**Hand-over after visit: mooring group, ocean research institute**

Their deep moorings record currents for a year, but they see the data only at recovery. They want a real-time transmission subsurface buoy: the finned head float of a deep mooring, carrying a current profiler and five messengers. At set times it lets one messenger go, which rises and sends the stored record by satellite.

They need ten a year. We are a metalworking and instrument shop. That number won't carry large hull moulds, and fitters assemble by hand under a hoist.

**Needs**
- Depth 300 to 500 m; proof pressure 75 bar.
- One year per deployment on its own supply, profiling hourly. Two deployments before any corrosion work.
- Nose held into the current without twisting the line, which may lean 25° fore or aft.
- Mooring eye rated 4.5 kN, straight or in a fore-and-aft tow. It takes their 3.25 t bow shackle: 19 mm pin, 27 mm jaw.
- Net lift at least 170 kg, with all messengers aboard or all gone.
- Within 3° of level in still water, before and after every release, or the profiler's data suffer.
- If the line parts, it must float upright by itself.
- At most 1,200 kg in air, for the ship's crane.
- Deck space, with all launch gear fitted: 5.2 m long, 1.0 m wide, 1.15 m high.

**Given profiler:** 75 kHz, four beams, looking up, 80 kg. Its aluminium case is 170 mm across, with four M10 threads in the base on a 90 x 52 mm rectangle.

**On deck**
- People work beside and under it, so nothing heavy may drop out, whatever the releases do.
- The crew must be able to free a messenger by hand, without power, with under 100 N.
- They must be able to try each release before launch.

# The design

**What a year at 500 m asks**

The sea presses with 3 to 5 MPa, and everything sealed must pass 7.5 MPa. The estimated lift of 199 kg pulls the line with 1.95 kN; the 4.5 kN rating leaves room for launch, tow and surge. The hard part is balance: five buoyant bodies leave one by one, and the hull must stay level each time.

**One long hull, not a cluster**

Five wells in a ring round the profiler would be compact. With 356 mm wells and 40 mm between them, the pitch circle is 396 / sin 36° = 674 mm, so a round hull needs more than 1,030 mm. That exceeds the deck width, and a round body has no heading. I put the wells in a row in a hull 750 mm across, with the profiler behind them.

Four fixed fins stand in an X. Their tips lie 528 mm from the axis, but reach only 528 x sin 45° + 4 = 378 mm sideways and down. An upright cross would stand 153 mm below the hull and need taller chocks.

**Lift without a pressure hull**

An air-filled aluminium barrel would need 7.5 x 375 / 190 = 15 mm of wall merely to stay at yield, before buckling, and five wells would pierce it. Instead the hull floods. Syntactic foam of 350 kg/m³ gives the lift: about 1.03 m³ x (1,025 - 350) = 695 kg, floats included. The skin is 6 mm 5052 aluminium and carries no pressure.

**A spine for the load and the cables**

A 316 square tube, 100 x 100 x 8 mm, runs from bow to tail with nine welded frames. With 4.5 kN spread as uplift over 4.3 m, the longer arm of 2.4 m gives 3.0 kN m. That is about 55 MPa, counting 30 mm holes in top and bottom. The flooded tube also shelters nine moulded cables.

**Letting go by the sea's own pressure**

A burn wire is spent by every trial. A small motor has torque enough, but needs a pressure housing and a moving seal at each well, and a leak drowns it. I use a piston instead. A solenoid valve admits the sea to a 22 mm bore with a 10 mm stem, an area of 302 mm². After 320 N of spring, trapped air and friction, 585 N remain at 3 MPa and about 1,190 N at 5 MPa.

The piston turns a titanium hook through a 30 mm arm: at least 17 N m. Friction under the messenger's 70 N lift and its weight asks for about 2 N m. The lift passes straight through the hook's pivot, so it cannot open the hook. Seepage past the valve collects in a 100 mL sump; some 85 mL of it would be needed to stir the piston.

**Staying level as it gets lighter**

Each messenger lifts about 7 kg. Losing the first one, 1.13 m ahead of the pivot, shifts the balance by 7.9 kg m, or roughly 5.5°. So the same hook also drops a steel weight of 6.9 kg in water. The jaw frees the messenger at 8° and the toe frees the weight at 19°, of 28° in all. The valve therefore stays open for a fixed 3 s and does not stop when the messenger is sensed leaving. The middle well lies 70 mm from the pivot and needs no weight.

The foam's density scatters, so up to eight steel plates under the tail trim the buoy at its weighing in water, about 1.3° each.

**Upright with the line gone**

A foam body with heavy gear on its back wants to roll over. Three steel blocks, 64 kg in all, sit in the bilge. The nose and the after part of the cone carry foam only from 45 mm below the axis upward.

**Pivot and swivel**

A yoke swings 30° each way on a 25 mm pin, under the estimated centre of net lift. Below it an eye turns on a 51106 thrust bearing in oil. A compensator keeps the oil at sea pressure, so the seals hold no pressure difference.

The worst case is a horizontal tow against the stop: 4.5 x cos 30° = 3.9 kN across the eye. By leverage, 3.9 x 147 / 85 = 6.7 kN lands on a 20 mm stop bar, welded at both ends of its 74 mm span, giving 80 MPa. The bronze bush sees 38 MPa at its edge, and the shaft 77 MPa at its seal groove, tension included.

**Sealed housings, supply and metals**

One size serves messengers, batteries and controller: a 6061 tube, 150 mm outside and 130 mm inside. At 7.5 MPa its hoop stress is 2 x 7.5 x 75² / (75² - 65²) = 60 MPa.

Over a year the profiler takes 55 Ah, the docks 5.5, the logger 4.4 and the nose sensor 3.5: 68 Ah of the 104 Ah in two lithium packs. Each messenger has its own pack. An arming plug in the tail cuts all hull power.

Skin, docks and frame form one cathode. It draws 0.25 A, or 2,190 Ah a year, and 9.6 kg of zinc lasts about 2.9 years. The profiler stands in a PVC socket and sleeve, and the hull's three housings on acetal. These, the messengers, the swivel and the releases have zinc of their own.

**Shapes for ten a year**

- Frames are laser-cut; nose and cone are spun; the barrel is cut flat, rolled and welded.
- The 44 half slabs of foam are routed.
- Side pockets are printed in nylon, since fifty a year don't pay for a mould of that shape.
- Only the fifty floats get a mould, which parts at their equator.
- A welded frame strays in length, so each end of the barrel has a 3 mm gap and each well bay 6 mm of play.

**From bare frame to launch**

The frame is welded, proof-loaded and painted. Yoke, ballast and foam follow, then the cables and housings. The barrel slides on from aft and is screwed up onto lands on the ring frames; nose and tail close it.

Each dock is built and tested on the bench, then lowered into its well. Its cable has 0.9 m of slack, so it lifts out again for service. The profiler is bolted in next. Then the messengers are pushed home, and their hooks snap over them.

On deck a 10 mm pin through the keel carries each weight even with its hook open. A tag line draws it over the water. At recovery a weight still aboard would hang on its hook alone, so the crew needs a pole to push the pins back in before the buoy swings inboard. A hand pump tries the releases, and a wire from each hook frees its messenger.

**Check against the brief**

| Target | Verdict |
|---|---|
| Five messengers, given profiler | Met: five wells; a 171 mm sleeve for the 170 mm case, bolts on 90 x 52 mm |
| 300 to 500 m, 75 bar | Sized for it; housings, above all the controller's ten-port lid, to be proof-tested |
| 4.5 kN at the eye | Calculated for keel, shaft, bush and stops; welds to be proof-loaded |
| Shackle | Met: 20 mm hole for the 19 mm pin, 24 mm thick in the 27 mm jaw |
| Lean 25° | Met: 25 + 3 = 28° with the hull's pitch, of 30° |
| Heading without line twist | Fins and swivel provided; to be tested |
| Lift 170 kg | Estimated 199 kg full, 199 - 35 + 27.6 = 192 kg empty; to be weighed |
| Within 3° | Estimated 1° in pitch, 1 to 2° in heel; to be tested |
| Upright when adrift | Estimated; to be tested |
| 1,200 kg | Budget 900 to 1,100 kg, present sum 1,061 kg; to be weighed, with beam and slings |
| Deck space | Met with safety pins in: 4,610 x 830 x 998 mm, which leaves 1,150 - 998 = 152 mm for chocks. The beam hangs higher and leaves with the crane's hook; the institute has yet to be asked whether that suits |
| One year's supply | Met on paper: 68 of 104 Ah; each messenger uses about 3 of its 13 Ah while docked, and keeps 10 for sending |
| Two deployments before corrosion work | Estimated 2.9 years for the hull; the profiler's own zinc to be checked |
| Nothing heavy drops on deck | Weights: met while the pins are in; pushing them back by pole to be tried. Buoy in its slings: missed until it has sling stops |
| Freed by hand under 100 N | Estimated 60 N; to be tested |
| Releases tried on deck | Met, by hand pump: about 320 / 380 = 0.84 MPa on the full bore. A trial with water leaves 6 mL in the sump, of the 85 mL that would stir the piston |

Self-righting is thin and stays open: the estimated arm is 9 mm at 30° of heel with messengers aboard. The scatter of the foam's density has to be worked into it before release; if the arm doesn't survive that, the bilge needs heavier steel blocks.

I accept these weak spots:
- The releases need about 320 / 302 = 1.06 MPa, so they won't work fully above some 105 m.
- There is no lifting lug; the buoy hangs in two slings at ring frames.
- Swapped dock leads would swap the wells' numbers, so each port is tried on deck.
- The clock may drift by some 160 s a year; each messenger's satellite time shows by how much.

I don't accept that the slings could slide on the smooth barrel and drop the buoy. The skin must get sling stops at the second and fifth ring frames, welded on before the barrel slides over the foam. Their shape, their seat on the rolled skin and their welds have still to be worked out, for all 1,100 kg sliding against one sling, or 10.8 kN. The model below doesn't have them, and I won't release the buoy for building until they are in.

The launch kit is two slings, a spreader beam and a pole:
- The slings are 60 mm wide and rated 2 t each, in wear sleeves, as they cross the belly screws. The after one takes about three quarters of the weight.
- They must hang plumb, so the beam's hooks are 1,590 mm apart. They hang at least 1.2 m above the hull's axis, clear of the messengers. The crane's eye sits over the centre of mass, by estimate 2.2 m aft of the nose; a first lift just off the deck sets it.
- At the top of the budget, 1,200 - 1,100 = 100 kg remain for beam and slings.
- The pole is 3 m long, with a slotted end that holds a safety pin by its eye.

I won't let a buoy go to sea without beam and pole.

design.py (build123d, millimetres) builds the pieces and their assembly, and ends with product, the parts list, where each made piece names the folder of its shop programs. Its other words: bodies: what moves as one, the first standing still; joins: how the copies of a body hold; joints: a tree, each at 0 in the pose drawn; stops: copies that meet at the end of a range; loops: pins that close a linkage; springs: their two ends; cables: drawn only; order: each copy with the way it comes from, and how far; show: about six seconds of the product at work; stands: false if it is held, hung or bolted down; along: threaded on before the wire is fixed; yearly: how many are made in a year; spec: the ratings, loads, sizes and flows of such a product; drives: what moves each axis; balances: it walks, flies, swims or balances. Part 1 of 4:

FILE: design.py
"""Real-time transmission subsurface buoy: a finned head float for a deep mooring, with five messengers and a current profiler.

x runs aft from the nose and heights count from the hull's axis. A dock and its messenger are drawn on the axis
of their well, with x toward the side pocket.
"""

import math
from functools import cache
from typing import NamedTuple

from build123d import *


def sin(degrees):
    return math.sin(math.radians(degrees))


def cos(degrees):
    return math.cos(math.radians(degrees))


def circle_of(count, pitch_circle, first=0, centre=(0, 0)):
    angles = [first + 360 * k / count for k in range(count)]
    return [(centre[0] + pitch_circle / 2 * cos(a), centre[1] + pitch_circle / 2 * sin(a)) for a in angles]


def corners(x, y):
    return [(x, y), (-x, y), (-x, -y), (x, -y)]


# ---------------------------------------------------------------- hull
HULL_R = 375
SKIN = 6
SEAM = 0.5  # root gap of a welded seam
SKIN_JOINT = 3  # gap at each end of the barrel: the welded frame strays in length, and the skin outgrows it in the sun
NOSE_FLAT = 25  # radius of the flat under the stub
NOSE_ARCS = [(420, 20), (230, 52)]  # crown and knuckle: radius, and the slope at which each ends
NOSE_FLANK = 670
CONE_X, TAIL_X, TAIL_R = 3660, 4285, 222
CONE_CORNER, CONE_MOUTH = 12, 236  # inside corner and centre hole of the cone's flat end
CONE_ANGLE = math.degrees(math.atan2(HULL_R - TAIL_R, TAIL_X - CONE_X))
TAIL_PLATE_D, TAIL_PLATE_T = 430, 20
TAIL_RECESS_D, TAIL_RECESS, ARMING_HOLE = 200, 14, 120  # room for the controller's lid, anode and arming plug
TAIL_SCREWS = circle_of(8, 340, 22.5)
TAIL_SPACER, TAIL_SPACER_HOLE, TAIL_WASHER = 14, 16, (24, 8.4, 2)  # the screws clamp the cone through steel; the plate is free to shrink
STUB_D, STUB_L = 30, 55
STUB_THREAD, STUB_SHANK, TOMMY_HOLE = 16, 30, 8
RECESS_SLOPE, RECESS_D, RECESS_DEPTH = 61, 124, 45  # the sensor's recess in the upper nose
CUP_D, CUP_FLOOR = 148, 5
LANYARD_ANGLE, LANYARD_WELLS = 45, (0, 4)  # screws for the deck lanyards, on the near side

# ---------------------------------------------------------------- fins
FIN_ANGLES = (45, 135, 225, 315)
FIN_T, FIN_SPAN, FIN_CORNER = 12, 528, 36
FIN_ROOT_X, FIN_TIP_X, FIN_END_X = 3670, 3845, 4555
FIN_GAP = 7  # between fin and cone, for the bead of the strip
STRIP_T, STRIP_H = 8, 62
CLAMP_T, CLAMP_GAP = 5, 1.5  # the second strip is only bolted and stands clear of the cone, so it takes the laminate as thick as it comes
STRIP_FOOT, STRIP_TOP, STRIP_END = 8, 52, 628  # along the cone from its rim
FIN_BOLTS = [(95 + 103 * k, 40) for k in range(6)]

# ---------------------------------------------------------------- wells and pockets
WELLS = [(740, 45), (1300, 225), (1800, 45), (2360, 225), (2860, 45)]  # station, and the bearing of its pocket
POCKET_BEARING = WELLS[0][1]
WELL_D, BUCKET_T = 356, 3
BUCKET_R = WELL_D / 2 + BUCKET_T
POCKET_X, POCKET_D, SLOT_W = 260, 108, 76
LINER_T, LINER_Z, SLOT_Z = 3, 180, 280  # wall and floors of the pocket's liner
LINER_SCREWS, LINER_RIB = (200, 250), 14
SKIN_GAP = 4.5  # round what passes through the skin
POD_WELLS, LEAD_WELLS = (0, 1, 2, 4), (0, 1, 2)
POD_D, POD_TOP, POD_HEAD_D, POD_KNOB = 80, 338, 56, (32, 72)
LEAD_D, LEAD_KNEE, LEAD_BEND = 17, 354, 30  # the knee's height and radius
LEAD_TIP = (191, 432)  # its head stands just outside the float's way up; on deck it sags onto the shoulder
INLET_AT, INLET_THREAD, INLET_STEM = (193.5, 23), 12, 16  # the valve's sea inlet in the slot's floor; on deck it takes a hand pump

# ---------------------------------------------------------------- profiler
PROFILER_X, PROFILER_D = 3380, 170
BEAM_ANGLE, BEAM_OUT, BEAM_Z = 20, 195, 495
BEAM_CUP_D, BEAM_CUP_H, BEAM_FACE_D, BEAM_FACE_T = 254, 80, 230, 6
BEAM_SCREW, BEAM_SCREW_ANGLES, BEAM_SCREW_DROP = (16, 5), (-55, 55), 36  # heads in the cups' sides
RIM_SCREW, RIM_SCREWS = (6, 3), circle_of(4, BEAM_FACE_D + 8, 45)  # heads in the cups' rims
PROFILER_ANODES, PROFILER_ANODE = circle_of(4, 136), (16, 40)  # between the cups
PROFILER_BUSH = (12, 20, 3)  # insulates a bolt from the keel: sleeve, flange and its thickness; the flange lies flush in the pad
PROFILER_BOLTS = corners(45, 26)  # 20 N m, or 10 kN each
BACKING, BACKING_T, BACKING_PAD_T, BACKING_SLOT = (124, 86), 10, 3, (60, 36)  # a steel plate spreads the bolts' pull over an insulating pad at 7 MPa
STEADY_T, STEADY_Z = 30, 310  # a collar in the foam holds the sleeve's top: 2.5 kN in a knock of 3 g
SLEEVE_D, SLEEVE_WALL, SLEEVE_TOP = 180, 4.5, 355  # insulating sleeve
SOCKET_D, SOCKET_FLOOR, SOCKET_H = 198, 20, 45  # insulating foot

# ---------------------------------------------------------------- frame
KEEL, KEEL_WALL, KEEL_CORNER, KEEL_Z = 100, 8, 16, -130  # square tube for five times the line's pull, also the cable channel
KEEL_TOP, KEEL_BOTTOM = KEEL_Z + KEEL / 2, KEEL_Z - KEEL / 2
FRAME_T, FRAME_RIM, FRAME_SPOKE, FRAME_HUB = 12, 45, 50, 180
FRAME_CROWN, FRAME_MAST = 20, 30  # rim at the top and upper spoke: they only carry foam, and are kept light
FRAME_R, SEAT_R = HULL_R - SKIN - 5, HULL_R - SKIN - 0.2  # the rims leave the rolled barrel 5 mm; its screws draw it onto two lands of each
LAND_W, HUB_PLAY, HUB_CORNER = 70, 1.6, 13  # the hubs take the tube as rolled and hang on its top face; the welding jig lines up the lands
JOINT_FRAME_R, TAIL_FRAME_R = HULL_R - SKIN - 2, 204  # the bow frame centres nose and barrel
STERN_FRAME_R = FRAME_R - 2  # clear of the cone, which seats on the tail frame
BOW_X, FIRST_FRAME, BAY = 292, 490, 530
FRAMES = [FIRST_FRAME + BAY * k for k in range(6)]
STERN_X, TAIL_FRAME_X = CONE_X + FRAME_T, TAIL_X - SKIN - FRAME_T / 2
KEEL_START, KEEL_END = BOW_X + FRAME_T / 2, TAIL_FRAME_X - FRAME_T / 2
BELLY_ANGLES, BELLY_HOLE, BELLY_WASHER = (-15, 15), 11, (17, 6.4, 3)  # M6 skin screws, from straight down, with 2.5 mm of play all round
CABLE_HOLE, CABLE_INLETS, LANE = 40, (3910, 3950, 3990), 30
KEEL_GROMMET = (30, 24, 32)  # hole, bore and flange
NOSE_POST_D = 36
# Skin, docks and painted frame are one cathode. The keel's bare bore, the fittings and a tenth of the paint draw 0.25 A;
# 9.6 kg of zinc, spread evenly about the pivot, give that for 2.9 years. Housings, releases, swivel and profiler are insulated and have their own anodes.
ANODES, ANODE, ANODE_PITCH = (391, 1680, 3245), (120, 80, 50), 70
TRIM_X, TRIM_PLATE, TRIM_PLATES = 3515, (140, 100, 12), 4  # 0 to 8 are fitted at the weighing in water; each gives 1.3 degrees
TRIM_STUD, TRIM_COLLAR, TRIM_HOLE = (8, 115), (10.5, 3), 12  # welded under the keel's closed wall, and long enough for eight plates
TRIM_STUDS = circle_of(2, ANODE_PITCH, centre=(TRIM_X, 0))
# Steel in the bilge rights the buoy when no line pulls on it. Each block is bolted to the farther frame of its bay, clear of chute and trip wire.
BALLAST, BALLAST_L, BALLAST_Z, BALLAST_WELLS = 120, 190, -296, (1, 3, 4)  # square bar
BALLAST_SCREWS = circle_of(2, 72, 90)
BELLY_PORTS = [(ANODES[0], 150, 120), (1815, 430, 220), (PROFILER_X, 430, 120)]  # station, length, width: for anodes, mooring, profiler and trim

# ---------------------------------------------------------------- buoyancy
# Slabs and floats are syntactic foam, glass spheres in epoxy. Pivot, cone slabs and drop weights are set for its density:
# the buoy weighs 1,061 kg, lifts 199 kg and lies level within 1 degree after each release; a messenger weighs 11.5 kg and lifts 7.0.
# Submerged, its centre of buoyancy is 31 mm above that of its mass, and 16 mm with empty wells. Afloat with no line it stands upright:
# the righting arm is 9, 25 and 35 mm at 30, 60 and 90 degrees, and with empty wells 14, 16 and 16 mm, lasting to 140 degrees.
FOAM_GRADE = "syntactic foam 350 kg/m3 for 600 m, proof 7.5 MPa"
FOAM_R, FOAM_CORNER = FRAME_R, 11  # bonded flush with the rims of the frames
KEEL_GAP, KEEL_ROOF, FOAM_LEDGE = 66, KEEL_TOP + 10, -92  # the foam stands clear of the welds round the keel
# A bay's end slabs are bonded to their frames. The middle slab goes in last and is bonded to one of them; the gap at its other
# face floods, and takes up the paint and the 3 mm by which a welded bay may stray.
SLAB_T, END_SLAB_T, BAY_PLAY, BOND = 200, 149, 6, 0.1
BACK_SLAB_T = BAY - FRAME_T - BAY_PLAY - END_SLAB_T - SLAB_T
NEAR_FACE, FAR_FACE = FRAMES[0] + FRAME_T / 2 - WELLS[0][0], FRAMES[1] - FRAME_T / 2 - WELLS[0][0]  # a bay's frames, from the well's axis
WELL_SLAB_X = NEAR_FACE + END_SLAB_T + 2 * BOND
WELL_NOTCH, POCKET_NOTCH, PROFILER_NOTCH = 183, 246, 101
END_NOTCH, BACK_NOTCH = [(162, 46), (124, 73), (84, 93)], [(151, 36), (116, 57), (84, 77)]  # half width and depth of steps that follow the bucket, 6 mm off
BOW_SLAB_T = FIRST_FRAME - BOW_X - FRAME_T - BAY_PLAY
FORE_SLAB_T = PROFILER_X - FRAMES[-1] - (SLAB_T + FRAME_T + BAY_PLAY) / 2
AFT_SLAB_T = STERN_X - PROFILER_X - (SLAB_T + FRAME_T + BAY_PLAY) / 2
PIVOT_ROOM = (185, -195)  # half width and ceiling of the room in which the pivot's pin is drawn
TAIL_SLAB_R, TAIL_SLAB_T = 326, 142
CROWN_FLOOR = -45
NOSE_SLAB_R, NOSE_SLAB_T, POST_GAP, CUP_ROOM = 286, 140, 34, (82, 210)  # half gap for post and cable; half width and floor of the sensor's room
CONE_SLAB_R, CONE_SLAB_T, CABLE_ROOM = 280, 175, (50, 75)  # sets the trim; half width and ceiling of the cables' room

# ---------------------------------------------------------------- dock: heights from the top of its floor
PAD, PAD_T, FLOOR_T = (330, 80), 2, 8
FLOOR_Z = KEEL_TOP + PAD_T + FLOOR_T
DOCK_SCREWS, TRUNK_X = corners(140, 26), 110  # along the keel
BREAKOUT_AT, TRUNK_LOOP = (32, -110), (166, 14)  # radius and height of the trunk cable's service loop
DRAINS, DRAIN_D = [(-20, -150), (-150, -20), (40, 150), (120, 100), (-85, -85)], 24
GUIDES, GUIDE_D, GUIDE_H, GUIDE_LAND = [(-22, 27), (34, 27)], (20, 4), 50, 20  # taper pins that lead a messenger's foot onto hook and socket
GUIDE_STUD, GUIDE_HOLE = (12, 27), 21  # the foot can lean until the float meets the bucket, and does not cock on the pins
BLOCK_X, BLOCK_W, BLOCK_H, BLOCK_CORNER = (-104, 90), 90, 76, 8
BLOCK_SLOT_X, BLOCK_SLOT_W = (-95, 54), 22
BLOCK_SCREWS, BLOCK_COUNTERBORE = [(x, y) for x in (-52, 72) for y in (-32, 32)], 25
PLUG_AT, REED_AT, LEAD_HOLE_H = (32, -28), (-24, -28), 40
PLUG_THREAD, REED_THREAD, INSERT_L, INSERT_COLLAR = 16, 12, 24, (4, 3)  # the collar: how much wider, how thick
PLUG_PIN = (9.9, 18)  # one round pin with ring contacts, which mates at any angle
# The plug floats in the foot, 1.25 mm each way and 3 degrees. The guides bear after 0.5 mm and the bucket after 1.3 degrees, so it carries no side load.
PLUG_BODY, PLUG_COLLAR, PLUG_FLOAT, PLUG_END_PLAY, PLUG_LEAD = 18, (26, 4), 1.25, 1.5, 1.5  # the lead-in is on both pin and socket
HOOK_H, HOOK_ARM, HOOK_REACH = 28, 30, 58  # pivot; from there to the fork's pin and to the bail
HOOK_T, HOOK_BOSS, HOOK_FRONT, HOOK_BACK, HOOK_TOP = 7.6, 12, 14, 18, 82
HOOK_NOSE, JAW_PLAY = 5, 0.6  # the jaw reaches past the bail's middle and clears it at 8 degrees
TOE_DROP, TOE_T, TOE_TIP = 19, 6, -4  # the lower jaw reaches 6 mm under the rod's head and clears it at 19 degrees
TRIP_AT, TRIP_W, TRIP_EYE = (-82, 26), 12, 4  # the hook's tail: 60 N on its wire frees the bail by hand
TRIP_LOOP, TRIP_END = 26, -315  # the middle well has no weight: its wire ends in a finger loop over the mooring's opening
TRIP_OUT, TRIP_HOLE = (-165, -45), 10  # the others leave the belly 170 mm from the well's axis, along and across their bay
TRIP_BALL, TRIP_PULL = 20, 18  # one ball is the knob; the other is set to meet the skin at 12 degrees of the hook, with the weight still held
SMALL_GROMMET = (16, 9.6, 19)  # hole, bore and flange: leads a trip wire through the floor, or grips a safety pin
PIN_D, BUSH_D, BUSH_FLANGE = 8, 10, (16, 7)
AXLE_L, AXLE_THREAD_L = 90, 24  # hook's pin and bail are the plain shanks of M8 screws
PISTON_H = HOOK_H + HOOK_ARM
STROKE = 16
HOOK_SWING = math.degrees(math.atan2(STROKE, HOOK_ARM))
FORK, FORK_SLOT, FORK_L, FORK_PIN_L = 16, 32, 48, 20  # fork joint DIN 71752 G8 x 32
BORE, STEM_D = 22, 10  # the sea works on the ring between them
CYLINDER_D, NOSE_THREAD, NOSE_THREAD_L = 40, 20, 35
MOUNT_THREAD = 20  # neck of breakout, pod and nose sensor
GLAND_L, BORE_L = 12, 88  # the barrel's front wall and its bore
GLAND_LEAD = (11.6, 1.4)  # 30 degree lead-in for the stem
# Two rings lie in the nose's mouth, wiper and seal. The bore behind them is dry and greased, and the stroke brings only clean stem under them.
STEM_RINGS = (3 - NOSE_THREAD_L, 8 - NOSE_THREAD_L)
# A zinc collar on each cylinder protects the release, which its acetal block insulates: 450 cm2 draw 40 Ah a year, and 0.4 kg give 270.
COLLAR_D, COLLAR_L, COLLAR_X, COLLAR_SLIT, COLLAR_SEAT, COLLAR_SCREWS = 70, 24, 108, 1, 10, circle_of(2, 54, 90)
CYLINDER_L = GLAND_L + BORE_L
SPRING_D, SPRING_WIRE, SPRING_L, SPRING_FREE, SPRING_COILS = 21, 2.5, 56, 75, 10  # 100 N shut, three times the rings' drag; 190 N open
HEAD_L, STOP_D, STEM_THREAD_L, HEAD_RECESS = 20, 14, 14, (16, 1.5)
HEAD_X = BLOCK_X[1] + GLAND_L + SPRING_L
HEAD_RINGS = (6, 14)  # from the head's front face
CAP_T, CAP_SPIGOT, CAP_SCREWS = 14, BORE_L - SPRING_L - HEAD_L, circle_of(4, 31, 45)
CAP_X = BLOCK_X[1] + CYLINDER_L
VALVE_PORT = (9.73, 0.907)  # G1/8 to ISO 228
VALVE_REACH = 50  # from the cap to the valve's coil, under the pocket
VALVE_BODY, VALVE_INLET = 34, 28
# At rest the valve opens the cylinder to a sump of air: seepage gathers there, and 85 mL of it would be needed to stir the piston.
SUMP, SUMP_NECK = (64, 48), 6
WINDOW_D, GROMMET, GROMMET_AT = 46, (20, 14, 23), (-8, 110)  # in the bucket's wall; hole, bore and flange; bearing and height, under the pocket's slot

# ---------------------------------------------------------------- drop weights: each makes up for its messenger's lift
WEIGHT_WELLS, PIVOT_WELLS = (0, 1, 3, 4), (2,)  # the middle well lies over the mooring and needs none
WEIGHT_D, WEIGHT_H, WEIGHT_BAND, WEIGHT_Z = (100, 90), 133, 45, KEEL_BOTTOM - 10  # foot and top; the top's height
WEIGHT_BORE, WEIGHT_SOLE = 21, 15  # the rod reaches down to the sole, and its nut is tightened from below
ROD_X, ROD_D, ROD_NECK, ROD_HEAD, ROD_STUD = -7.5, 20, (6, 8), (19.6, 6), (12, 36)
ROD_KEY = (6, 6)  # hexagon socket in the stud, which holds the rod against its nut
ROD_SLEEVE, ROD_SLEEVE_SEAT, ROD_HOLE = (25, 1.9), 25.25, 25.5  # PVC pipe through keel and floor: guides the rod, keeps the cables off it and centres the dock
ROD_CATCH = FLOOR_Z + HOOK_H - TOE_DROP + 0.15
WEIGHTS = [(x + ROD_X * cos(bearing), ROD_X * sin(bearing)) for x, bearing in (WELLS[k] for k in WEIGHT_WELLS)]
CHUTE_D = 160
# On deck and under the crane a pin through the keel lies in a waist of each rod, and carries the weight whatever the hook does.
# It is pushed in from the far side before the weight is hung, and drawn by a tag line once the buoy is over the water.
SAFETY_D, SAFETY_Z, SAFETY_WAIST, SAFETY_TUNNEL = 10, -108, (10, 13), 18
SAFETY_TIP, SAFETY_L, SAFETY_EYE = -60, 485, (22, 20, (180, 60))  # the eye's radius, straights and bends
SAFETIES = [x + (WELL_SLAB_X + SLAB_T / 2) * cos(bearing - POCKET_BEARING) for x, bearing in (WELLS[k] for k in WEIGHT_WELLS)]

# ---------------------------------------------------------------- pressure housings: one size for messengers, batteries and controller
TUBE_D, TUBE_BORE, TUBE_L = 150, 130, 180
SEAL_BORE, SEAL_L = 132, 20  # H8/f7 closure
LID_T, SPIGOT_L, LID_RINGS = 8, 18, (5, 12)
LID_SCREWS = circle_of(4, 141, 45)
FLANGE_D, FLANGE_SCREWS, INSULATOR_T = 190, circle_of(4, 172), 2
FLANGE_BUSH = (8, 14, 1.5)  # insulates a flange screw from the lid: sleeve, flange and its thickness
LID_ANODE, LID_ANODE_AT = (36, 15), (0, 36)  # 70 Ah of zinc on each housing, which draws 18 Ah a year
PORT, PORT_RING = (11.11, 1.27), 13  # 7/16-20 UNF for underwater bulkhead connectors
PORTS, CONTROLLER_RELIEF = [(0, 0), *circle_of(8, 72, 22.5)], (0, -54)
STANDOFFS, STANDOFF_L = circle_of(3, 104, 90), 30
BATTERIES, CONTROLLER_Z = [(-180, -150), (180, -150)], 20
PACK_D, PACK_PAD_T, PACK_GAP = 114, 12, 8  # each pad is squeezed into its gap
BOARD_D, BOARD_T = 116, 1.6
MESSENGER_PLUGS = {"battery": 0, "dock": 50, "modem": 130, "sensor": 180, "attitude": 245, "service": 295}  # bearings on the board's rim
CONTROLLER_PLUGS = {"battery 1": 8, "battery 2": 32, "arming": 60, "dock 1": 112, "dock 2": 137, "dock 3": 162, "dock 4": 187, "dock 5": 236, "profiler": 300, "sensor": 347}
PLUG_RING = 49
SUPPLY_VOLTS, VALVE_OHMS = 14.4, 15

# ---------------------------------------------------------------- messenger
FLOAT_R, FLOAT_Z, CREASE_Z, FLOAT_TOP = 170, 350, 416, 598
SHOULDER, NECK, TIP = (100, 455), (46, 520), (27, 579)
LIFT_AT, LIFT_RECESS_D, LIFT_Z, LIFT_WASHER = (-101, 27), 36, 432, (20, 6.4, 1.5)  # screw in the shoulder; an eye in its place lifts the messenger from its well
FLOAT_TURNS = (90, 0, 0, 180, 0)  # how each float sits on its four screws
CORDS = [[(7, 104), (25, 112), (45, 124), (70, 128)], [(7, 104), (30, 102), (55, 100), (80, 100), (105, 102), (125, 116), (142, 148)]]  # on floats 1 and 2: turn from the screw, radius
COUPLER, COUPLER_RING = (20, 158), 244  # ferrite rod beside the lead's head; the float has a hole for it at each quarter turn
FLOAT_SEAT, LID_Z = 262, 326  # underside of the float and of the lid's flange
CAN_Z = LID_Z - TUBE_L
FLOAT_RECESS_D, SCREW_RECESS = 192, (154, 6)
ANTENNA_D, ANTENNA_L = 24, 220
VENT_D, SEAT_DRAIN = 4, (10, 3)  # a vent in the tip and grooves across the seat: the antenna's bore floods at launch and runs dry at the surface
INSERT_D, INSERT_DEPTH = 10, 14
FOOT_D, FOOT_H, FOOT_SLOT_X, FOOT_SLOT_W = 148, 36, (-62, 17), 18
FOOT_Z = FLOOR_Z + BLOCK_H
EYES = [(0, -50), (0, 50)]
POST_D, POST_STUD, POST_TIP, POST_RING, POST_ANGLES = 25, (16, 35), (10, 12), 55, (0, 120, 240)  # between foot and can
POSTS = [(POST_RING * cos(a), POST_RING * sin(a)) for a in POST_ANGLES]
EYE_RING, EYE_WIRE, EYE_H, EYE_GAP = 18, 6, 14, 45  # open eye bolt M6; the gap, in degrees, lies under its tip
LINK_CORD, LEAD_LOOP = 6, 26  # a link's cord as stretched; the data lead's loop, which gives it 60 mm of slack
SENSOR_AT, RELIEF_AT = (-34, 0), (32, 28)
CAN_PORTS = [PLUG_AT, SENSOR_AT, RELIEF_AT]
MODEM, MODEM_AT, ATTITUDE, ATTITUDE_AT, EAR = (56, 26, 12), (0, -26), (30, 24, 16), (0, 10), (8, 2)
CELLS_D, CELLS_H, CELL_PAD_T, CELL_GAP, CRADLE_T, DECK_T = 84, 64, 4, 3, 3, 3
BOARD_Z = LID_Z - SPIGOT_L - STANDOFF_L - BOARD_T
DECK_Z = BOARD_Z - STANDOFF_L - DECK_T

# ---------------------------------------------------------------- mooring: heights from the pivot
PIVOT_X, PIVOT_Z, PIVOT_SWING = 1870, -229, 30  # under the centre of net buoyancy
CHEEK_T, CHEEK_Y, CHEEK_L, CHEEK_DROP = 10, 37, 212, 74
CHEEK_TOP = KEEL_BOTTOM - PIVOT_Z + 0.25  # reaches the keel's round corner
PIVOT_D, PIVOT_HEAD, PIVOT_STUD = 25, (34, 6), (12, 21)
PIVOT_KEY = (8, 6)  # hexagon socket in the head, which holds the pin against its nut
PIVOT_BUSH_D, PIVOT_BUSH_L, PIVOT_FLANGE_D = 30, 20, 38
SWIVEL_D, YOKE_TOP, YOKE_FLAT, YOKE_STEP, CASE_TOP = 72, 24, 28, -20, -30
CASE_L, CASE_BORE, CASE_DEPTH, YOKE_SPIGOT = 86, 48, 41, 9
CASE_SCREWS = circle_of(4, 60, 45)  # set wet in polysulphide, which fills their holes and keeps the sea from the threads
# The pivot's bushes insulate the swivel, so the yoke has a zinc button fore and aft: 500 cm2 draw 44 Ah a year, and the two give 140.
YOKE_SEAT, YOKE_ANODE_Z = 33, 2  # their flats and their height
SHAFT_D, SHAFT_THREAD, SHAFT_BUSH = 30, 20, (35, 36)  # the bronze bush takes a tow of 4.5 kN against the stop at 38 MPa
BEARING_Z, SEAL_GAP = CASE_TOP - CASE_DEPTH, 0.5  # the shaft touches only bush and O-ring
NUT_D, NUT_H = 44, 18
OIL_PORT, COMPENSATOR = (10, 1), (24, 26)  # two ports at the set screw's height: taper plug and compensator
SHAFT_RING_Z, EYE_TOP, EYE_STEP = -111, -117, -121
EYE_Z, EYE_D, EYE_T, EYE_HOLE = -147, 48, 24, 20  # takes the 19 mm pin of a 3.25 t shackle
STOP_BAR_D, STOP_DROP = 20, 85  # that tow puts 6.7 kN and 80 MPa on a bar
STOP_OUT = (SWIVEL_D + STOP_BAR_D) / 2
STOP_AT = (STOP_OUT * cos(PIVOT_SWING) + STOP_DROP * sin(PIVOT_SWING), STOP_OUT * sin(PIVOT_SWING) - STOP_DROP * cos(PIVOT_SWING))
AXIS_Z = EYE_D / 2 - EYE_Z - PIVOT_Z

# ---------------------------------------------------------------- the swivel's thrust ball bearing 51106
THRUST_BALL_BEARING_BORE = 30  # bore of the shaft washer
THRUST_BALL_BEARING_OD = 47  # outside diameter of the housing washer
THRUST_BALL_BEARING_H = 11  # height
THRUST_BALL_BEARING_HB = 32  # bore of the housing washer, clear of the shaft
THRUST_BALL_BEARING_R = 0.6  # smallest corner radius of the washers
THRUST_BALL_BEARING_BALL = 6.35  # ball diameter
THRUST_BALL_BEARING_N = 17  # balls

# ---------------------------------------------------------------- threads, seals and fits
PITCH = {3: 0.5, 4: 0.7, 5: 0.8, 6: 1, 8: 1.25, 10: 1.5, 12: 1.75, 16: 2}
FINE = 1.5
CLEAR = {3: 3.4, 4: 4.5, 5: 5.5, 6: 6.6, 8: 9, 10: 11, 12: 13, 16: 17}
RUN = 0.06  # comes off a spigot, piston or pin
BUSH_PRESS, BUSH_PLAY = 0.08, 0.2  # a bush's bore closes by its press
BRONZE_PRESS, BRONZE_PLAY = 0.05, 0.1
CHAMFER, WASHER_T = 0.8, 1.6
GROOVE = {1.5: (1.2, 2.1), 2: (1.6, 2.8), 3.53: (2.8, 4.8)}  # cord: depth from the bore, width

UP, DOWN, AFT, FORE, FAR, NEAR = (0, 0, 1), (0, 0, -1), (1, 0, 0), (-1, 0, 0), (0, 1, 0), (0, -1, 0)
STANDING = (Align.CENTER, Align.CENTER, Align.MIN)
CENTRE = [(0, 0)]


# ================================================================ features
class Bore(NamedTuple):
    """A hole. With a pitch it is tapped to its depth; a blind one is drilled three pitches deeper. mouth: a countersink so wide."""

    at: tuple
    along: tuple
    d: float
    depth: float
    pitch: float = 0
    blind: bool = False
    reamed: bool = False
    mouth: float = 0

    @property
    def core(self):
        return round((self.d - self.pitch) * 10 + 0.01) / 10

    @property
    def drilled(self):
        return self.depth + 3 * self.pitch * self.blind


def holes(points, z, along, d, depth, **kind):
    return [Bore((x, y, z), along, d, depth, **kind) for x, y in points]


def tapped(points, z, along, d, depth, pitch=None, blind=False):
    return holes(points, z, along, d, depth, pitch=pitch or PITCH[d], blind=blind)


def sink(bores):
    """Cuts the holes into the part that is being built."""
    cutters = [Solid.make_cylinder(b.d / 2, b.depth + 0.5, Plane(Vector(b.at) - Vector(b.along) * 0.5, z_dir=b.along)) for b in bores]
    add(cutters, mode=Mode.SUBTRACT)
    if cores := [Solid.make_cylinder(b.core / 2, b.drilled, Plane(b.at, z_dir=b.along)) for b in bores if b.pitch and b.blind]:
        add(cores, mode=Mode.SUBTRACT)
    if cones := [Solid.make_cone(b.mouth / 2, 0, b.mouth / 2, Plane(b.at, z_dir=b.along)) for b in bores if b.mouth]:
        add(cones, mode=Mode.SUBTRACT)


def rod(d, z0, z1, at=CENTRE, mode=Mode.ADD):
    with Locations(*[(x, y, min(z0, z1)) for x, y in at]):
        Cylinder(d / 2, abs(z1 - z0), align=STANDING, mode=mode)


def hollow(d, z0, z1, at=CENTRE):
    rod(d, z0, z1, at, Mode.SUBTRACT)


def neck(d, z0, z1):
    """Turns the part down to d between two heights."""
    band = Solid.make_cylinder(HULL_R, abs(z1 - z0), Plane.XY.offset(min(z0, z1)))
    add(band - Solid.make_cylinder(d / 2, abs(z1 - z0), Plane.XY.offset(min(z0, z1))), mode=Mode.SUBTRACT)


def groove(bore, cord, *heights):
    depth, width = GROOVE[cord]
    for z in heights:
        neck(bore - 2 * depth, z - width / 2, z + width / 2)


def rims(part, *circles):
    """The round edges about z of the given (diameter, height)."""
    rounds = part.edges().filter_by(GeomType.CIRCLE)
    return [e for e in rounds for d, z in circles if abs(2 * e.radius - d) < 1e-3 and (e.arc_center - Vector(0, 0, z)).length < 1e-3]


def hexagon(flats, z0, z1):
    add(Solid.extrude(Face(Wire.make_polygon([(x, y, z0) for x, y in circle_of(6, flats / cos(30))])), (0, 0, z1 - z0)))


def turned_by(points, angle):
    return [(x * cos(angle) - y * sin(angle), x * sin(angle) + y * cos(angle)) for x, y in points]


def radial(x, angle, r):
    """A point on the hull and the way in from it; the angle counts from straight down toward the far side."""
    return (x, r * sin(angle), -r * cos(angle)), (0, -sin(angle), cos(angle))


def rolled(face, thickness, axis):
    """A rolled plate inside its outer face: its cut edges stand square to the sheet."""
    spot = face.outer_wire().vertices()[0].center()
    outward = spot - axis.direction * spot.dot(axis.direction)
    return Solid.thicken(face, -thickness if face.normal_at(spot).dot(outward) > 0 else thickness)


# ================================================================ skin
def nose_point(slope, inset=0):
    """(r, z) of the nose's outline where it has turned by this slope."""
    r, z, before = NOSE_FLAT, 0, 0
    for radius, end in (*NOSE_ARCS, (NOSE_FLANK, 90)):
        now = min(end, slope)
        r, z, before = r + radius * (sin(now) - sin(before)), z + radius * (cos(before) - cos(now)), now
    return r - inset * sin(slope), z + inset * cos(slope)


NOSE_SLOPE = math.degrees(math.asin(sin(NOSE_ARCS[-1][1]) + (HULL_R - nose_point(NOSE_ARCS[-1][1])[0]) / NOSE_FLANK))
NOSE_SLOPES = [0, *(end for _, end in NOSE_ARCS), NOSE_SLOPE]
BARREL_START, BARREL_END = nose_point(NOSE_SLOPE, SKIN)[1] + SKIN_JOINT, CONE_X - SKIN * sin(CONE_ANGLE) - SKIN_JOINT
RECESS_R, RECESS_X = nose_point(RECESS_SLOPE)
RECESS = Plane((-RECESS_R, 0, RECESS_X), x_dir=FAR, z_dir=(-sin(RECESS_SLOPE), 0, -cos(RECESS_SLOPE)))


def nose_line(inset):
    """The nose's outline from the axis to the rim, so far inside the paint."""
    with BuildLine() as line:
        Line((0, inset), nose_point(0, inset))
        for a, b in zip(NOSE_SLOPES, NOSE_SLOPES[1:]):
            ThreePointArc(nose_point(a, inset), nose_point((a + b) / 2, inset), nose_point(b, inset))
    return line.line


def nose_room(inset):
    rim = nose_point(NOSE_SLOPE, inset)
    with BuildPart() as part:
        with BuildSketch(Plane.XZ):
            with BuildLine():
                add(nose_line(inset))
                Polyline(rim, (0, rim[1]), (0, inset))
            make_face()
        revolve(axis=Axis.Z)
    return part.part


def make_nose():
    """Along z, aft from its tip."""
    with BuildPart() as part:
        with BuildSketch(Plane.XZ):
            with BuildLine():
                add([nose_line(0), nose_line(SKIN)])
                Line((0, 0), (0, SKIN))
                Line(nose_point(NOSE_SLOPE), nose_point(NOSE_SLOPE, SKIN))
            make_face()
        revolve(axis=Axis.Z)
        hollow(CLEAR[STUB_THREAD], 0, SKIN)
        with Locations(RECESS):
            Cylinder(RECESS_D / 2, RECESS_DEPTH, mode=Mode.SUBTRACT)
    return part.part


def make_sensor_cup():
    """Lines the recess from behind; its rim follows the nose, a glue line away."""
    with BuildPart() as part:
        rod(CUP_D, -RECESS_DEPTH - CUP_FLOOR, 0)
        add(RECESS.location.inverse() * nose_room(SKIN + 0.15), mode=Mode.INTERSECT)
        hollow(RECESS_D, -RECESS_DEPTH, 0)
        hollow(MOUNT_THREAD + 0.5, -RECESS_DEPTH - CUP_FLOOR, 0)
    return part.part


STUB_HOLES = [Bore((STUB_D / 2, 0, STUB_L - STUB_D / 2 - 3), FORE, TOMMY_HOLE, STUB_D)]


def make_nose_stub():
    with BuildPart() as part:
        rod(STUB_D, 0, STUB_L)
        fillet(rims(part, (STUB_D, STUB_L)), STUB_D / 3)
        rod(STUB_THREAD, -STUB_SHANK, 0)
        chamfer(rims(part, (STUB_THREAD, -STUB_SHANK)), FINE)
        neck(STUB_THREAD - 3, -4, 0)
        sink(STUB_HOLES)
    return part.part


def keyhole(grow):
    """Plan of a side pocket with its slot toward the well."""
    with BuildSketch() as plan:
        with Locations((POCKET_X, 0)):
            Circle(POCKET_D / 2 + grow)
            Rectangle(POCKET_X - WELL_D / 2 + 12, SLOT_W + 2 * grow, align=(Align.MAX, Align.CENTER))
    return plan.sketch


BELLY_SCREWS = [radial(x, a, HULL_R) for x in FRAMES for a in BELLY_ANGLES]
LANYARD_SCREWS = [radial(WELLS[k][0], 180 + LANYARD_ANGLE, HULL_R) for k in LANYARD_WELLS]
BARREL_TAPS = [Bore(at, along, 5, SKIN + 1, PITCH[5]) for at, along in LANYARD_SCREWS]


@cache
def barrel_face():
    """The outside of the barrel with its openings; the seam lies along the keel."""
    gap = math.degrees(SEAM / 2 / HULL_R)
    hoop = Edge.make_circle(HULL_R, Plane((BARREL_START, 0, 0), DOWN, AFT), gap, 360 - gap)
    with BuildPart() as openings:
        with BuildSketch():
            with Locations(*[Location((x, 0), bearing) for x, bearing in WELLS]):
                Circle(BUCKET_R + SKIN_GAP)
                add(keyhole(LINER_T + SKIN_GAP))
            with Locations((PROFILER_X, 0)):
                Circle(PROFILER_D / 2 + SKIN_GAP)
        extrude(amount=2 * HULL_R)
        with BuildSketch():
            for x, length, width in BELLY_PORTS:
                with Locations((x, 0)):
                    RectangleRounded(length, width, width / 6)
            with Locations(*WEIGHTS):
                Circle(CHUTE_D / 2)
            with Locations(*[Location((WELLS[k][0], 0), WELLS[k][1] - POCKET_BEARING) * Pos(*TRIP_OUT) for k in WEIGHT_WELLS]):
                Circle(TRIP_HOLE / 2)
        extrude(amount=-2 * HULL_R)
        with BuildSketch(Plane.XZ):
            with Locations(*[(x, SAFETY_Z) for x in SAFETIES]):
                Circle(SAFETY_TUNNEL / 2)
        extrude(amount=2 * HULL_R, dir=FAR)
    screws = [Solid.make_cylinder(BELLY_HOLE / 2, 2 * SKIN, Plane(Vector(at) - Vector(along), z_dir=along)) for at, along in BELLY_SCREWS]
    return Face.extrude(hoop, (BARREL_END - BARREL_START, 0, 0)).cut(*openings.solids(), *screws).faces()[0]


def make_barrel():
    with BuildPart() as part:
        add(rolled(barrel_face(), SKIN, Axis.X))
        sink(BARREL_TAPS)
    return part.part


CONE_L = TAIL_X - CONE_X
CONE_RIM = (HULL_R - SKIN * cos(CONE_ANGLE), CONE_L + SKIN * sin(CONE_ANGLE))
CONE_HEEL = (CONE_RIM[0] - (CONE_RIM[1] - SKIN) * sin(CONE_ANGLE) / cos(CONE_ANGLE), SKIN)
CONE_HOLES = holes(TAIL_SCREWS, 0, UP, CLEAR[8], SKIN)


def make_tail_cone():
    """Along z, forward from its flat end."""
    with BuildPart() as part:
        with BuildSketch(Plane.XZ) as section:
            Polygon((CONE_MOUTH / 2, 0), (TAIL_R, 0), (HULL_R, CONE_L), CONE_RIM, CONE_HEEL, (CONE_MOUTH / 2, SKIN), align=None)
            fillet(section.vertices().sort_by_distance((TAIL_R, 0, 0))[0], CONE_CORNER + SKIN)
            fillet(section.vertices().sort_by_distance((*CONE_HEEL, 0))[0], CONE_CORNER)
        revolve(axis=Axis.Z)
        sink(CONE_HOLES)
    return part.part


TAIL_PLATE_HOLES = holes(TAIL_SCREWS, 0, UP, TAIL_SPACER_HOLE, TAIL_PLATE_T)


def make_tail_plate():
    with BuildPart() as part:
        rod(TAIL_PLATE_D, 0, TAIL_PLATE_T)
        hollow(TAIL_RECESS_D, 0, TAIL_RECESS, [(0, CONTROLLER_Z)])
        hollow(ARMING_HOLE, 0, TAIL_PLATE_T, [(0, CONTROLLER_Z)])
        sink(TAIL_PLATE_HOLES)
    return part.part


def make_tail_spacer():
    return make_ring(TAIL_SPACER, CLEAR[8], TAIL_PLATE_T)


# ================================================================ fins: x along the hull, y outward
ROOT = Location((CONE_X, HULL_R, 0), -CONE_ANGLE)  # x runs down the cone from its rim
FIN_HOLES = holes([tuple((ROOT * Pos(*at)).position)[:2] for at in FIN_BOLTS], FIN_T / 2, DOWN, CLEAR[10], FIN_T)


def make_fin():
    root = HULL_R - (FIN_ROOT_X - CONE_X) * (HULL_R - TAIL_R) / CONE_L + FIN_GAP
    with BuildPart() as part:
        with BuildSketch() as plan:
            Polygon((FIN_ROOT_X, root), (TAIL_X, TAIL_R + FIN_GAP), (FIN_END_X, TAIL_R + FIN_GAP), (FIN_END_X, FIN_SPAN), (FIN_TIP_X, FIN_SPAN), align=None)
            fillet(plan.vertices().group_by(Axis.X)[-1], FIN_CORNER)
            fillet(plan.vertices().sort_by(Axis.X)[0], 3)
        extrude(amount=FIN_T / 2, both=True)
        sink(FIN_HOLES)
    return part.part


def root_strip(thickness, foot):
    with BuildPart() as part:
        with BuildSketch() as plan:
            Polygon((STRIP_FOOT, foot), (STRIP_END, foot), (STRIP_END, STRIP_H), (STRIP_TOP, STRIP_H), align=None)
            fillet(plan.vertices().group_by(Axis.Y)[-1], 2)
            with Locations(*FIN_BOLTS):
                Circle(CLEAR[10] / 2, mode=Mode.SUBTRACT)
        extrude(amount=thickness)
    return part.part


def make_fin_strip():
    """Welded to the cone along both sides; 1 kN at the fin's tip puts 40 MPa on its foot."""
    return root_strip(STRIP_T, 0)


def make_fin_clamp():
    return root_strip(CLAMP_T, CLAMP_GAP)


# ================================================================ frame: plates lie across the hull, with y up
def on_keel(points):
    """Points of a dock that lie along the keel, in the dock's own axes."""
    return turned_by(points, -POCKET_BEARING)


TRUNKS = [x + TRUNK_X * cos(bearing - POCKET_BEARING) for x, bearing in WELLS]
KEEL_OUTLETS = [(x, 0) for x in (*CABLE_INLETS, *TRUNKS, PROFILER_X)]
KEEL_HOLES = [
    *tapped([(x + dx, y) for x, _ in WELLS for dx, y in DOCK_SCREWS], KEEL / 2, DOWN, 6, KEEL_WALL + 1),
    *holes(KEEL_OUTLETS, KEEL / 2, DOWN, KEEL_GROMMET[0], KEEL_WALL + 1),
    *holes([(PROFILER_X, 0)], -KEEL / 2, UP, KEEL_GROMMET[0], KEEL_WALL + 1),
    *holes([(PROFILER_X + x, y) for x, y in PROFILER_BOLTS], KEEL / 2, DOWN, PROFILER_BUSH[0] + 0.5, KEEL),
    *holes(WEIGHTS, KEEL / 2, DOWN, ROD_SLEEVE_SEAT, KEEL),
    *tapped([at for x in ANODES for at in circle_of(2, ANODE_PITCH, centre=(x, 0))], -KEEL / 2, UP, 8, KEEL_WALL + 1),
    *(Bore((x, KEEL / 2, SAFETY_Z - KEEL_Z), NEAR, SAFETY_D + 0.5, KEEL_WALL + 1, mouth=SAFETY_TUNNEL) for x in SAFETIES),
    *(Bore((x, -KEEL / 2, SAFETY_Z - KEEL_Z), FAR, SMALL_GROMMET[0], KEEL_WALL + 1) for x in SAFETIES),
]


def make_keel():
    with BuildPart() as part:
        with BuildSketch(Plane.YZ.offset(KEEL_START)):
            RectangleRounded(KEEL, KEEL, KEEL_CORNER)
            RectangleRounded(KEEL - 2 * KEEL_WALL, KEEL - 2 * KEEL_WALL, KEEL_CORNER - KEEL_WALL, mode=Mode.SUBTRACT)
        extrude(amount=KEEL_END - KEEL_START)
        sink(KEEL_HOLES)
    return part.part


def spoked_plate(r):
    """A rim on four spokes, whose hub slides on the keel."""
    with BuildSketch() as windows:
        with Locations(Location((0, (FRAME_RIM - FRAME_CROWN) / 2), 90)):
            Circle(r - (FRAME_RIM + FRAME_CROWN) / 2)
        with Locations((0, KEEL_Z)):
            Rectangle(FRAME_MAST, 4 * r, mode=Mode.SUBTRACT)
            Rectangle(FRAME_SPOKE, 2 * r, align=(Align.CENTER, Align.MAX), mode=Mode.SUBTRACT)
            Rectangle(4 * r, FRAME_SPOKE, mode=Mode.SUBTRACT)
            Rectangle(FRAME_HUB, FRAME_HUB, mode=Mode.SUBTRACT)
        fillet(windows.vertices(), FRAME_SPOKE / 2)
    with BuildSketch() as plan:
        Circle(r)
        add(windows.sketch, mode=Mode.SUBTRACT)
        with Locations((0, KEEL_Z - HUB_PLAY / 2 + 0.1)):
            RectangleRounded(KEEL + HUB_PLAY, KEEL + HUB_PLAY, HUB_CORNER, mode=Mode.SUBTRACT)
    return plan.sketch


RING_FRAME_HOLES = [Bore((SEAT_R * sin(a), -SEAT_R * cos(a), 0), (-sin(a), cos(a), 0), 6, 15, PITCH[6], True) for a in BELLY_ANGLES]

def make_ring_frame():
    """The barrel's seam runs between the two lands, which also carry the buoy in its slings and chocks."""
    with BuildSketch() as lands:
        with PolarLocations(SEAT_R, 2, BELLY_ANGLES[0] - 90, BELLY_ANGLES[1] - BELLY_ANGLES[0], endpoint=True):
            Rectangle(FRAME_RIM, LAND_W)
        Circle(SEAT_R, mode=Mode.INTERSECT)
    with BuildPart() as part:
        with BuildSketch():
            add(spoked_plate(FRAME_R))
            add(lands.sketch)
            with Locations(*[(y, BALLAST_Z + z) for y, z in BALLAST_SCREWS]):
                Circle(CLEAR[12] / 2, mode=Mode.SUBTRACT)
        extrude(amount=FRAME_T / 2, both=True)
        sink(RING_FRAME_HOLES)
    return part.part


def make_stern_frame():
    with BuildPart() as part:
        extrude(spoked_plate(STERN_FRAME_R), FRAME_T / 2, both=True)
    return part.part


BOW_FRAME_HOLES = tapped([(y + a, z + b) for y, z in BATTERIES for a, b in FLANGE_SCREWS], FRAME_T / 2, DOWN, 6, FRAME_T)


def make_bow_frame():
    with BuildSketch() as windows:
        Circle(JOINT_FRAME_R - FRAME_RIM)
        split(bisect_by=Plane.XZ.offset(-FRAME_SPOKE), keep=Keep.BOTTOM)
        Rectangle(FRAME_SPOKE, 2 * HULL_R, mode=Mode.SUBTRACT)
        fillet(windows.vertices(), FRAME_SPOKE / 2)
    with BuildPart() as part:
        with BuildSketch():
            Circle(JOINT_FRAME_R)
            add(windows.sketch, mode=Mode.SUBTRACT)
            with Locations(*BATTERIES):
                Circle(TUBE_D / 2 + 1, mode=Mode.SUBTRACT)
            with Locations((0, KEEL_Z), (0, KEEL_Z - 1.6 * KEEL)):  # cable way and flood hole
                Circle(0.4 * KEEL, mode=Mode.SUBTRACT)
        extrude(amount=FRAME_T / 2, both=True)
        sink(BOW_FRAME_HOLES)
    return part.part


TAIL_FRAME_HOLES = tapped(TAIL_SCREWS, FRAME_T / 2, DOWN, 8, FRAME_T) + tapped([(y, CONTROLLER_Z + z) for y, z in FLANGE_SCREWS], FRAME_T / 2, DOWN, 6, FRAME_T)


def make_tail_frame():
    with BuildPart() as part:
        rod(2 * TAIL_FRAME_R, -FRAME_T / 2, FRAME_T / 2)
        hollow(TUBE_D + 2, -FRAME_T, FRAME_T, [(0, CONTROLLER_Z)])
        sink(TAIL_FRAME_HOLES)
    return part.part


NOSE_POST_L = BOW_X - FRAME_T / 2 - SKIN
NOSE_POST_HOLES = tapped(CENTRE, 0, UP, STUB_THREAD, STUB_SHANK + 2, blind=True)


def make_nose_post():
    with BuildPart() as part:
        rod(NOSE_POST_D, 0, NOSE_POST_L)
        sink(NOSE_POST_HOLES)
    return part.part


def make_trim_plate():
    length, width, thickness = TRIM_PLATE
    with BuildPart() as part:
        with BuildSketch():
            RectangleRounded(length, width, thickness)
            with Locations(*circle_of(2, ANODE_PITCH)):
                Circle(TRIM_HOLE / 2, mode=Mode.SUBTRACT)
        extrude(amount=thickness)
    return part.part


BALLAST_HOLES = tapped(BALLAST_SCREWS, 0, UP, 12, 26, blind=True)


def make_ballast():
    with BuildPart() as part:
        Box(BALLAST, BALLAST, BALLAST_L, align=STANDING)
        sink(BALLAST_HOLES)
    return part.part


# ================================================================ buoyancy: half slabs, x outward, y up, z along the hull
def half_slab(r=FOAM_R, notch=0):
    """Half of the hull's section, less the gap for the keel and a notch of that half width from above."""
    ledge = FOAM_LEDGE if notch else KEEL_ROOF
    with BuildSketch() as plan:
        Circle(r)
        split(bisect_by=Plane.YZ)
        with Locations((0, ledge)):
            Rectangle(2 * KEEL_GAP, r, align=(Align.CENTER, Align.MAX), mode=Mode.SUBTRACT)
            if notch:
                Rectangle(2 * notch, 2 * r, align=(Align.CENTER, Align.MIN), mode=Mode.SUBTRACT)
        fillet(plan.vertices().sort_by_distance((notch or KEEL_GAP, ledge, 0))[0], FOAM_CORNER)
    return plan.sketch


def slab(thickness, **shape):
    with BuildPart() as part:
        extrude(half_slab(**shape), thickness, dir=UP)
    return part.part


def make_bow_slab():
    with BuildPart() as part:
        extrude(half_slab(), BOW_SLAB_T, dir=UP)
        hollow(TUBE_D + 4, 0, BOW_SLAB_T, BATTERIES[1:])
    return part.part


TUNNEL_END = math.ceil(math.sqrt(FOAM_R**2 - (SAFETY_Z + SAFETY_TUNNEL / 2) ** 2))
TUNNEL = [Bore((x, SAFETY_Z, SLAB_T / 2), along, SAFETY_TUNNEL, (TUNNEL_END - KEEL_GAP) / 2 + 1) for x, along in ((KEEL_GAP, AFT), (TUNNEL_END, FORE))]


def make_well_slab():
    """The tunnel for the safety pin lies in the middle, so that the slab fits either side."""
    with BuildPart() as part:
        extrude(half_slab(notch=WELL_NOTCH), SLAB_T, dir=UP)
        sink(TUNNEL)
    return part.part


def make_pivot_slab():
    width, ceiling = PIVOT_ROOM
    with BuildPart() as part:
        with BuildSketch() as plan:
            add(half_slab(notch=WELL_NOTCH))
            with Locations((0, ceiling)):
                Rectangle(2 * width, FOAM_R, align=(Align.CENTER, Align.MAX), mode=Mode.SUBTRACT)
            fillet(plan.vertices().sort_by_distance((width, ceiling, 0))[0], FOAM_CORNER)
        extrude(amount=SLAB_T, dir=UP)
    return part.part


def make_pocket_slab():
    return slab(BACK_SLAB_T, notch=POCKET_NOTCH)


def stepped_slab(thickness, steps):
    with BuildPart() as part:
        start = 0
        for width, depth in (*steps, (0, thickness)):
            extrude(Pos(0, 0, start) * half_slab(notch=width), depth - start, dir=UP)
            start = depth
    return part.part


def make_end_slab_right():
    return stepped_slab(END_SLAB_T, END_NOTCH)


def make_end_slab_left():
    with BuildPart() as part:
        add(mirror(make_end_slab_right(), Plane.XY, mode=Mode.PRIVATE))
    return part.part


def make_back_slab():
    with BuildPart() as part:
        add(mirror(stepped_slab(BACK_SLAB_T, BACK_NOTCH), Plane.XY, mode=Mode.PRIVATE))
    return part.part


def make_fore_slab():
    return slab(FORE_SLAB_T)


def make_profiler_slab():
    return slab(SLAB_T, notch=PROFILER_NOTCH)


def make_aft_slab():
    return slab(AFT_SLAB_T)


def make_tail_slab():
    return slab(TAIL_SLAB_T, r=TAIL_SLAB_R)


def crown_slab(r, thickness, room, side, gap=0):
    """The upper part of a half section, less a room that opens upward (Align.MIN) or downward (Align.MAX)."""
    with BuildPart() as part:
        with BuildSketch() as plan:
            Circle(r)
            with Locations((gap, CROWN_FLOOR)):
                Rectangle(2 * r, 2 * r, align=Align.MIN, mode=Mode.INTERSECT)
            with Locations((0, room[1])):
                Rectangle(2 * room[0], r, align=(Align.CENTER, side), mode=Mode.SUBTRACT)
            fillet(plan.vertices().sort_by_distance((*room, 0))[0], FOAM_CORNER)
        extrude(amount=thickness, dir=UP)
    return part.part


def make_nose_slab():
    return crown_slab(NOSE_SLAB_R, NOSE_SLAB_T, CUP_ROOM, Align.MIN, POST_GAP)


def make_cone_slab():
    return crown_slab(CONE_SLAB_R, CONE_SLAB_T, CABLE_ROOM, Align.MAX)


# ================================================================ profiler seat
SOCKET_HOLES = holes(PROFILER_BOLTS, SOCKET_FLOOR, DOWN, CLEAR[10], SOCKET_FLOOR) + holes(CENTRE, SOCKET_FLOOR, DOWN, CABLE_HOLE, SOCKET_FLOOR)
PROFILER_Z, BACKING_Z = KEEL_TOP + SOCKET_FLOOR, KEEL_BOTTOM - BACKING_PAD_T - BACKING_T


def make_profiler_socket():
    with BuildPart() as part:
        rod(SOCKET_D, 0, SOCKET_H)
        hollow(SLEEVE_D + 0.1, SOCKET_FLOOR, SOCKET_H)
        chamfer(rims(part, (SLEEVE_D + 0.1, SOCKET_H)), CHAMFER)
        sink(SOCKET_HOLES)
    return part.part


def make_profiler_sleeve():
    with BuildPart() as part:
        rod(SLEEVE_D, 0, SLEEVE_TOP - PROFILER_Z)
        hollow(SLEEVE_D - 2 * SLEEVE_WALL, 0, SLEEVE_TOP - PROFILER_Z)
    return part.part


def make_profiler_collar():
    with BuildPart() as part:
        with BuildSketch():
            RectangleRounded(SOCKET_D, 2 * (PROFILER_NOTCH - BOND), FOAM_CORNER)
            Circle(SLEEVE_D / 2 + BOND, mode=Mode.SUBTRACT)
        extrude(amount=STEADY_T)
    return part.part


def backing(thickness, hole):
    with BuildPart() as part:
        with BuildSketch():
            RectangleRounded(*BACKING, BACKING_T)
            SlotOverall(*BACKING_SLOT, mode=Mode.SUBTRACT)  # for the bight of the cable
            with Locations(*PROFILER_BOLTS):
                Circle(hole / 2, mode=Mode.SUBTRACT)
        extrude(amount=thickness)
    return part.part


def make_profiler_plate():
    return backing(BACKING_T, CLEAR[10])


def make_profiler_pad():
    return backing(BACKING_PAD_T, PROFILER_BUSH[1] + 1)


# ================================================================ dock
def hull_outside():
    """The hull's outside in a dock's axes."""
    way = (cos(POCKET_BEARING), -sin(POCKET_BEARING), 0)
    return Solid.make_cylinder(HULL_R, 4 * HULL_R, Plane(Vector(way) * -2 * HULL_R, x_dir=DOWN, z_dir=way))


@cache
def bucket_face():
    """The outside of the bucket: its rim is flush with the hull, its seam lies opposite the pocket."""
    gap = math.degrees(SEAM / 2 / BUCKET_R)
    hoop = Edge.make_circle(BUCKET_R, Plane((0, 0, FLOOR_Z), FORE, UP), gap, 360 - gap)
    wall = [(0, FLOOR_Z + PISTON_H, WINDOW_D), (GROMMET_AT[0], FLOOR_Z + GROMMET_AT[1], GROMMET[0]), *((0, z, CLEAR[4]) for z in LINER_SCREWS)]
    cutters = [Solid.make_cylinder(d / 2, HULL_R, Plane((0, 0, z), z_dir=(cos(a), sin(a), 0))) for a, z, d in wall]
    return Face.extrude(hoop, (0, 0, 2 * HULL_R)).intersect(hull_outside()).faces()[0].cut(*cutters).faces()[0]


def make_bucket():
    with BuildPart() as part:
        add(rolled(bucket_face(), BUCKET_T, Axis.Z))
    return part.part


TRUNK_AT = on_keel([(TRUNK_X, 0)])[0]
FLOOR_HOLES = tapped(BLOCK_SCREWS, 0, DOWN, 6, FLOOR_T) + tapped([BREAKOUT_AT], 0, DOWN, MOUNT_THREAD, FLOOR_T, FINE)


def make_dock_floor():
    with BuildPart() as part:
        rod(2 * BUCKET_R, -FLOOR_T, 0)
        hollow(CLEAR[6], -FLOOR_T, 0, on_keel(DOCK_SCREWS))
        hollow(DRAIN_D, -FLOOR_T, 0, DRAINS)
        hollow(ROD_HOLE, -FLOOR_T, 0, [(ROD_X, 0)])
        hollow(CABLE_HOLE, -FLOOR_T, 0, [TRUNK_AT])
        hollow(SMALL_GROMMET[0], -FLOOR_T, 0, [(TRIP_AT[0], 0)])
        sink(FLOOR_HOLES)
    return part.part


def make_dock_pad():
    """Spares the paint of floor and keel. The dock's screws bond it to the frame and its anodes."""
    with BuildPart() as part:
        with BuildSketch():
            RectangleRounded(*PAD, PAD[1] / 4)
            with Locations(*DOCK_SCREWS):
                Circle(CLEAR[6] / 2, mode=Mode.SUBTRACT)
            with Locations((TRUNK_X, 0)):
                Circle(CABLE_HOLE / 2, mode=Mode.SUBTRACT)
            with Locations(*turned_by([(ROD_X, 0)], POCKET_BEARING)):
                Circle(ROD_HOLE / 2, mode=Mode.SUBTRACT)
        extrude(amount=PAD_T)
    return part.part


GUIDE_HOLES = [Bore((GUIDE_D[0] / 2, 0, GUIDE_LAND / 2), FORE, 5, GUIDE_D[0])]  # for a tommy bar


def make_guide_pin():
    with BuildPart() as part:
        rod(GUIDE_D[0], 0, GUIDE_LAND)
        with Locations((0, 0, GUIDE_LAND)):
            Cone(GUIDE_D[0] / 2, GUIDE_D[1] / 2, GUIDE_H - GUIDE_LAND, align=STANDING)
        rod(GUIDE_STUD[0], -GUIDE_STUD[1], 0)
        chamfer(rims(part, (GUIDE_STUD[0], -GUIDE_STUD[1])), 1.2)
        neck(GUIDE_STUD[0] - 2.6, -2.6, 0)
        sink(GUIDE_HOLES)
    return part.part


def make_pocket_liner():
    with BuildPart() as part:
        extrude(Pos(0, 0, LINER_Z) * keyhole(LINER_T), HULL_R, dir=UP)
        add(hull_outside(), mode=Mode.INTERSECT)
        hollow(POCKET_D, LINER_Z + 2 * LINER_T, HULL_R, [(POCKET_X, 0)])
        with Locations((POCKET_X, 0, SLOT_Z)):
            Box(POCKET_X, SLOT_W, HULL_R, align=(Align.MAX, Align.CENTER, Align.MIN), mode=Mode.SUBTRACT)
        with BuildSketch(Plane.XY.offset(LINER_Z)):  # under the slot, only a rib is left
            Rectangle(2 * POCKET_X, 2 * POCKET_D)
            Rectangle(2 * POCKET_X, LINER_RIB, mode=Mode.SUBTRACT)
            with Locations((POCKET_X, 0)):
                Circle(POCKET_D / 2 + LINER_T + 0.2, mode=Mode.SUBTRACT)
        extrude(amount=SLOT_Z - LINER_T - LINER_Z, mode=Mode.SUBTRACT)
        hollow(MOUNT_THREAD + 0.5, LINER_Z, HULL_R, [(POCKET_X, 0)])
        hollow(INLET_THREAD + 0.5, SLOT_Z - LINER_T, SLOT_Z, [INLET_AT])
        hollow(9, LINER_Z, HULL_R, circle_of(6, POCKET_D - 14, 30, (POCKET_X, 0)))  # drains
        hollow(2 * BUCKET_R + 0.2, 0, 2 * HULL_R)
        sink([Bore((BUCKET_R, 0, z), AFT, 3.3, 17) for z in LINER_SCREWS])
    return part.part


def axle_holes(z):
    """Across a slot: reamed from the near side for a screw's shank, tapped from the far side for its thread."""
    return [Bore((0, -AXLE_L / 2, z), FAR, PIN_D, AXLE_L - AXLE_THREAD_L, blind=True, reamed=True), Bore((0, AXLE_L / 2, z), NEAR, PIN_D, AXLE_THREAD_L, PITCH[PIN_D])]


INSERTS, INSERT_SEAT = [(PLUG_AT, PLUG_THREAD), (REED_AT, REED_THREAD)], INSERT_COLLAR[1] + 0.3
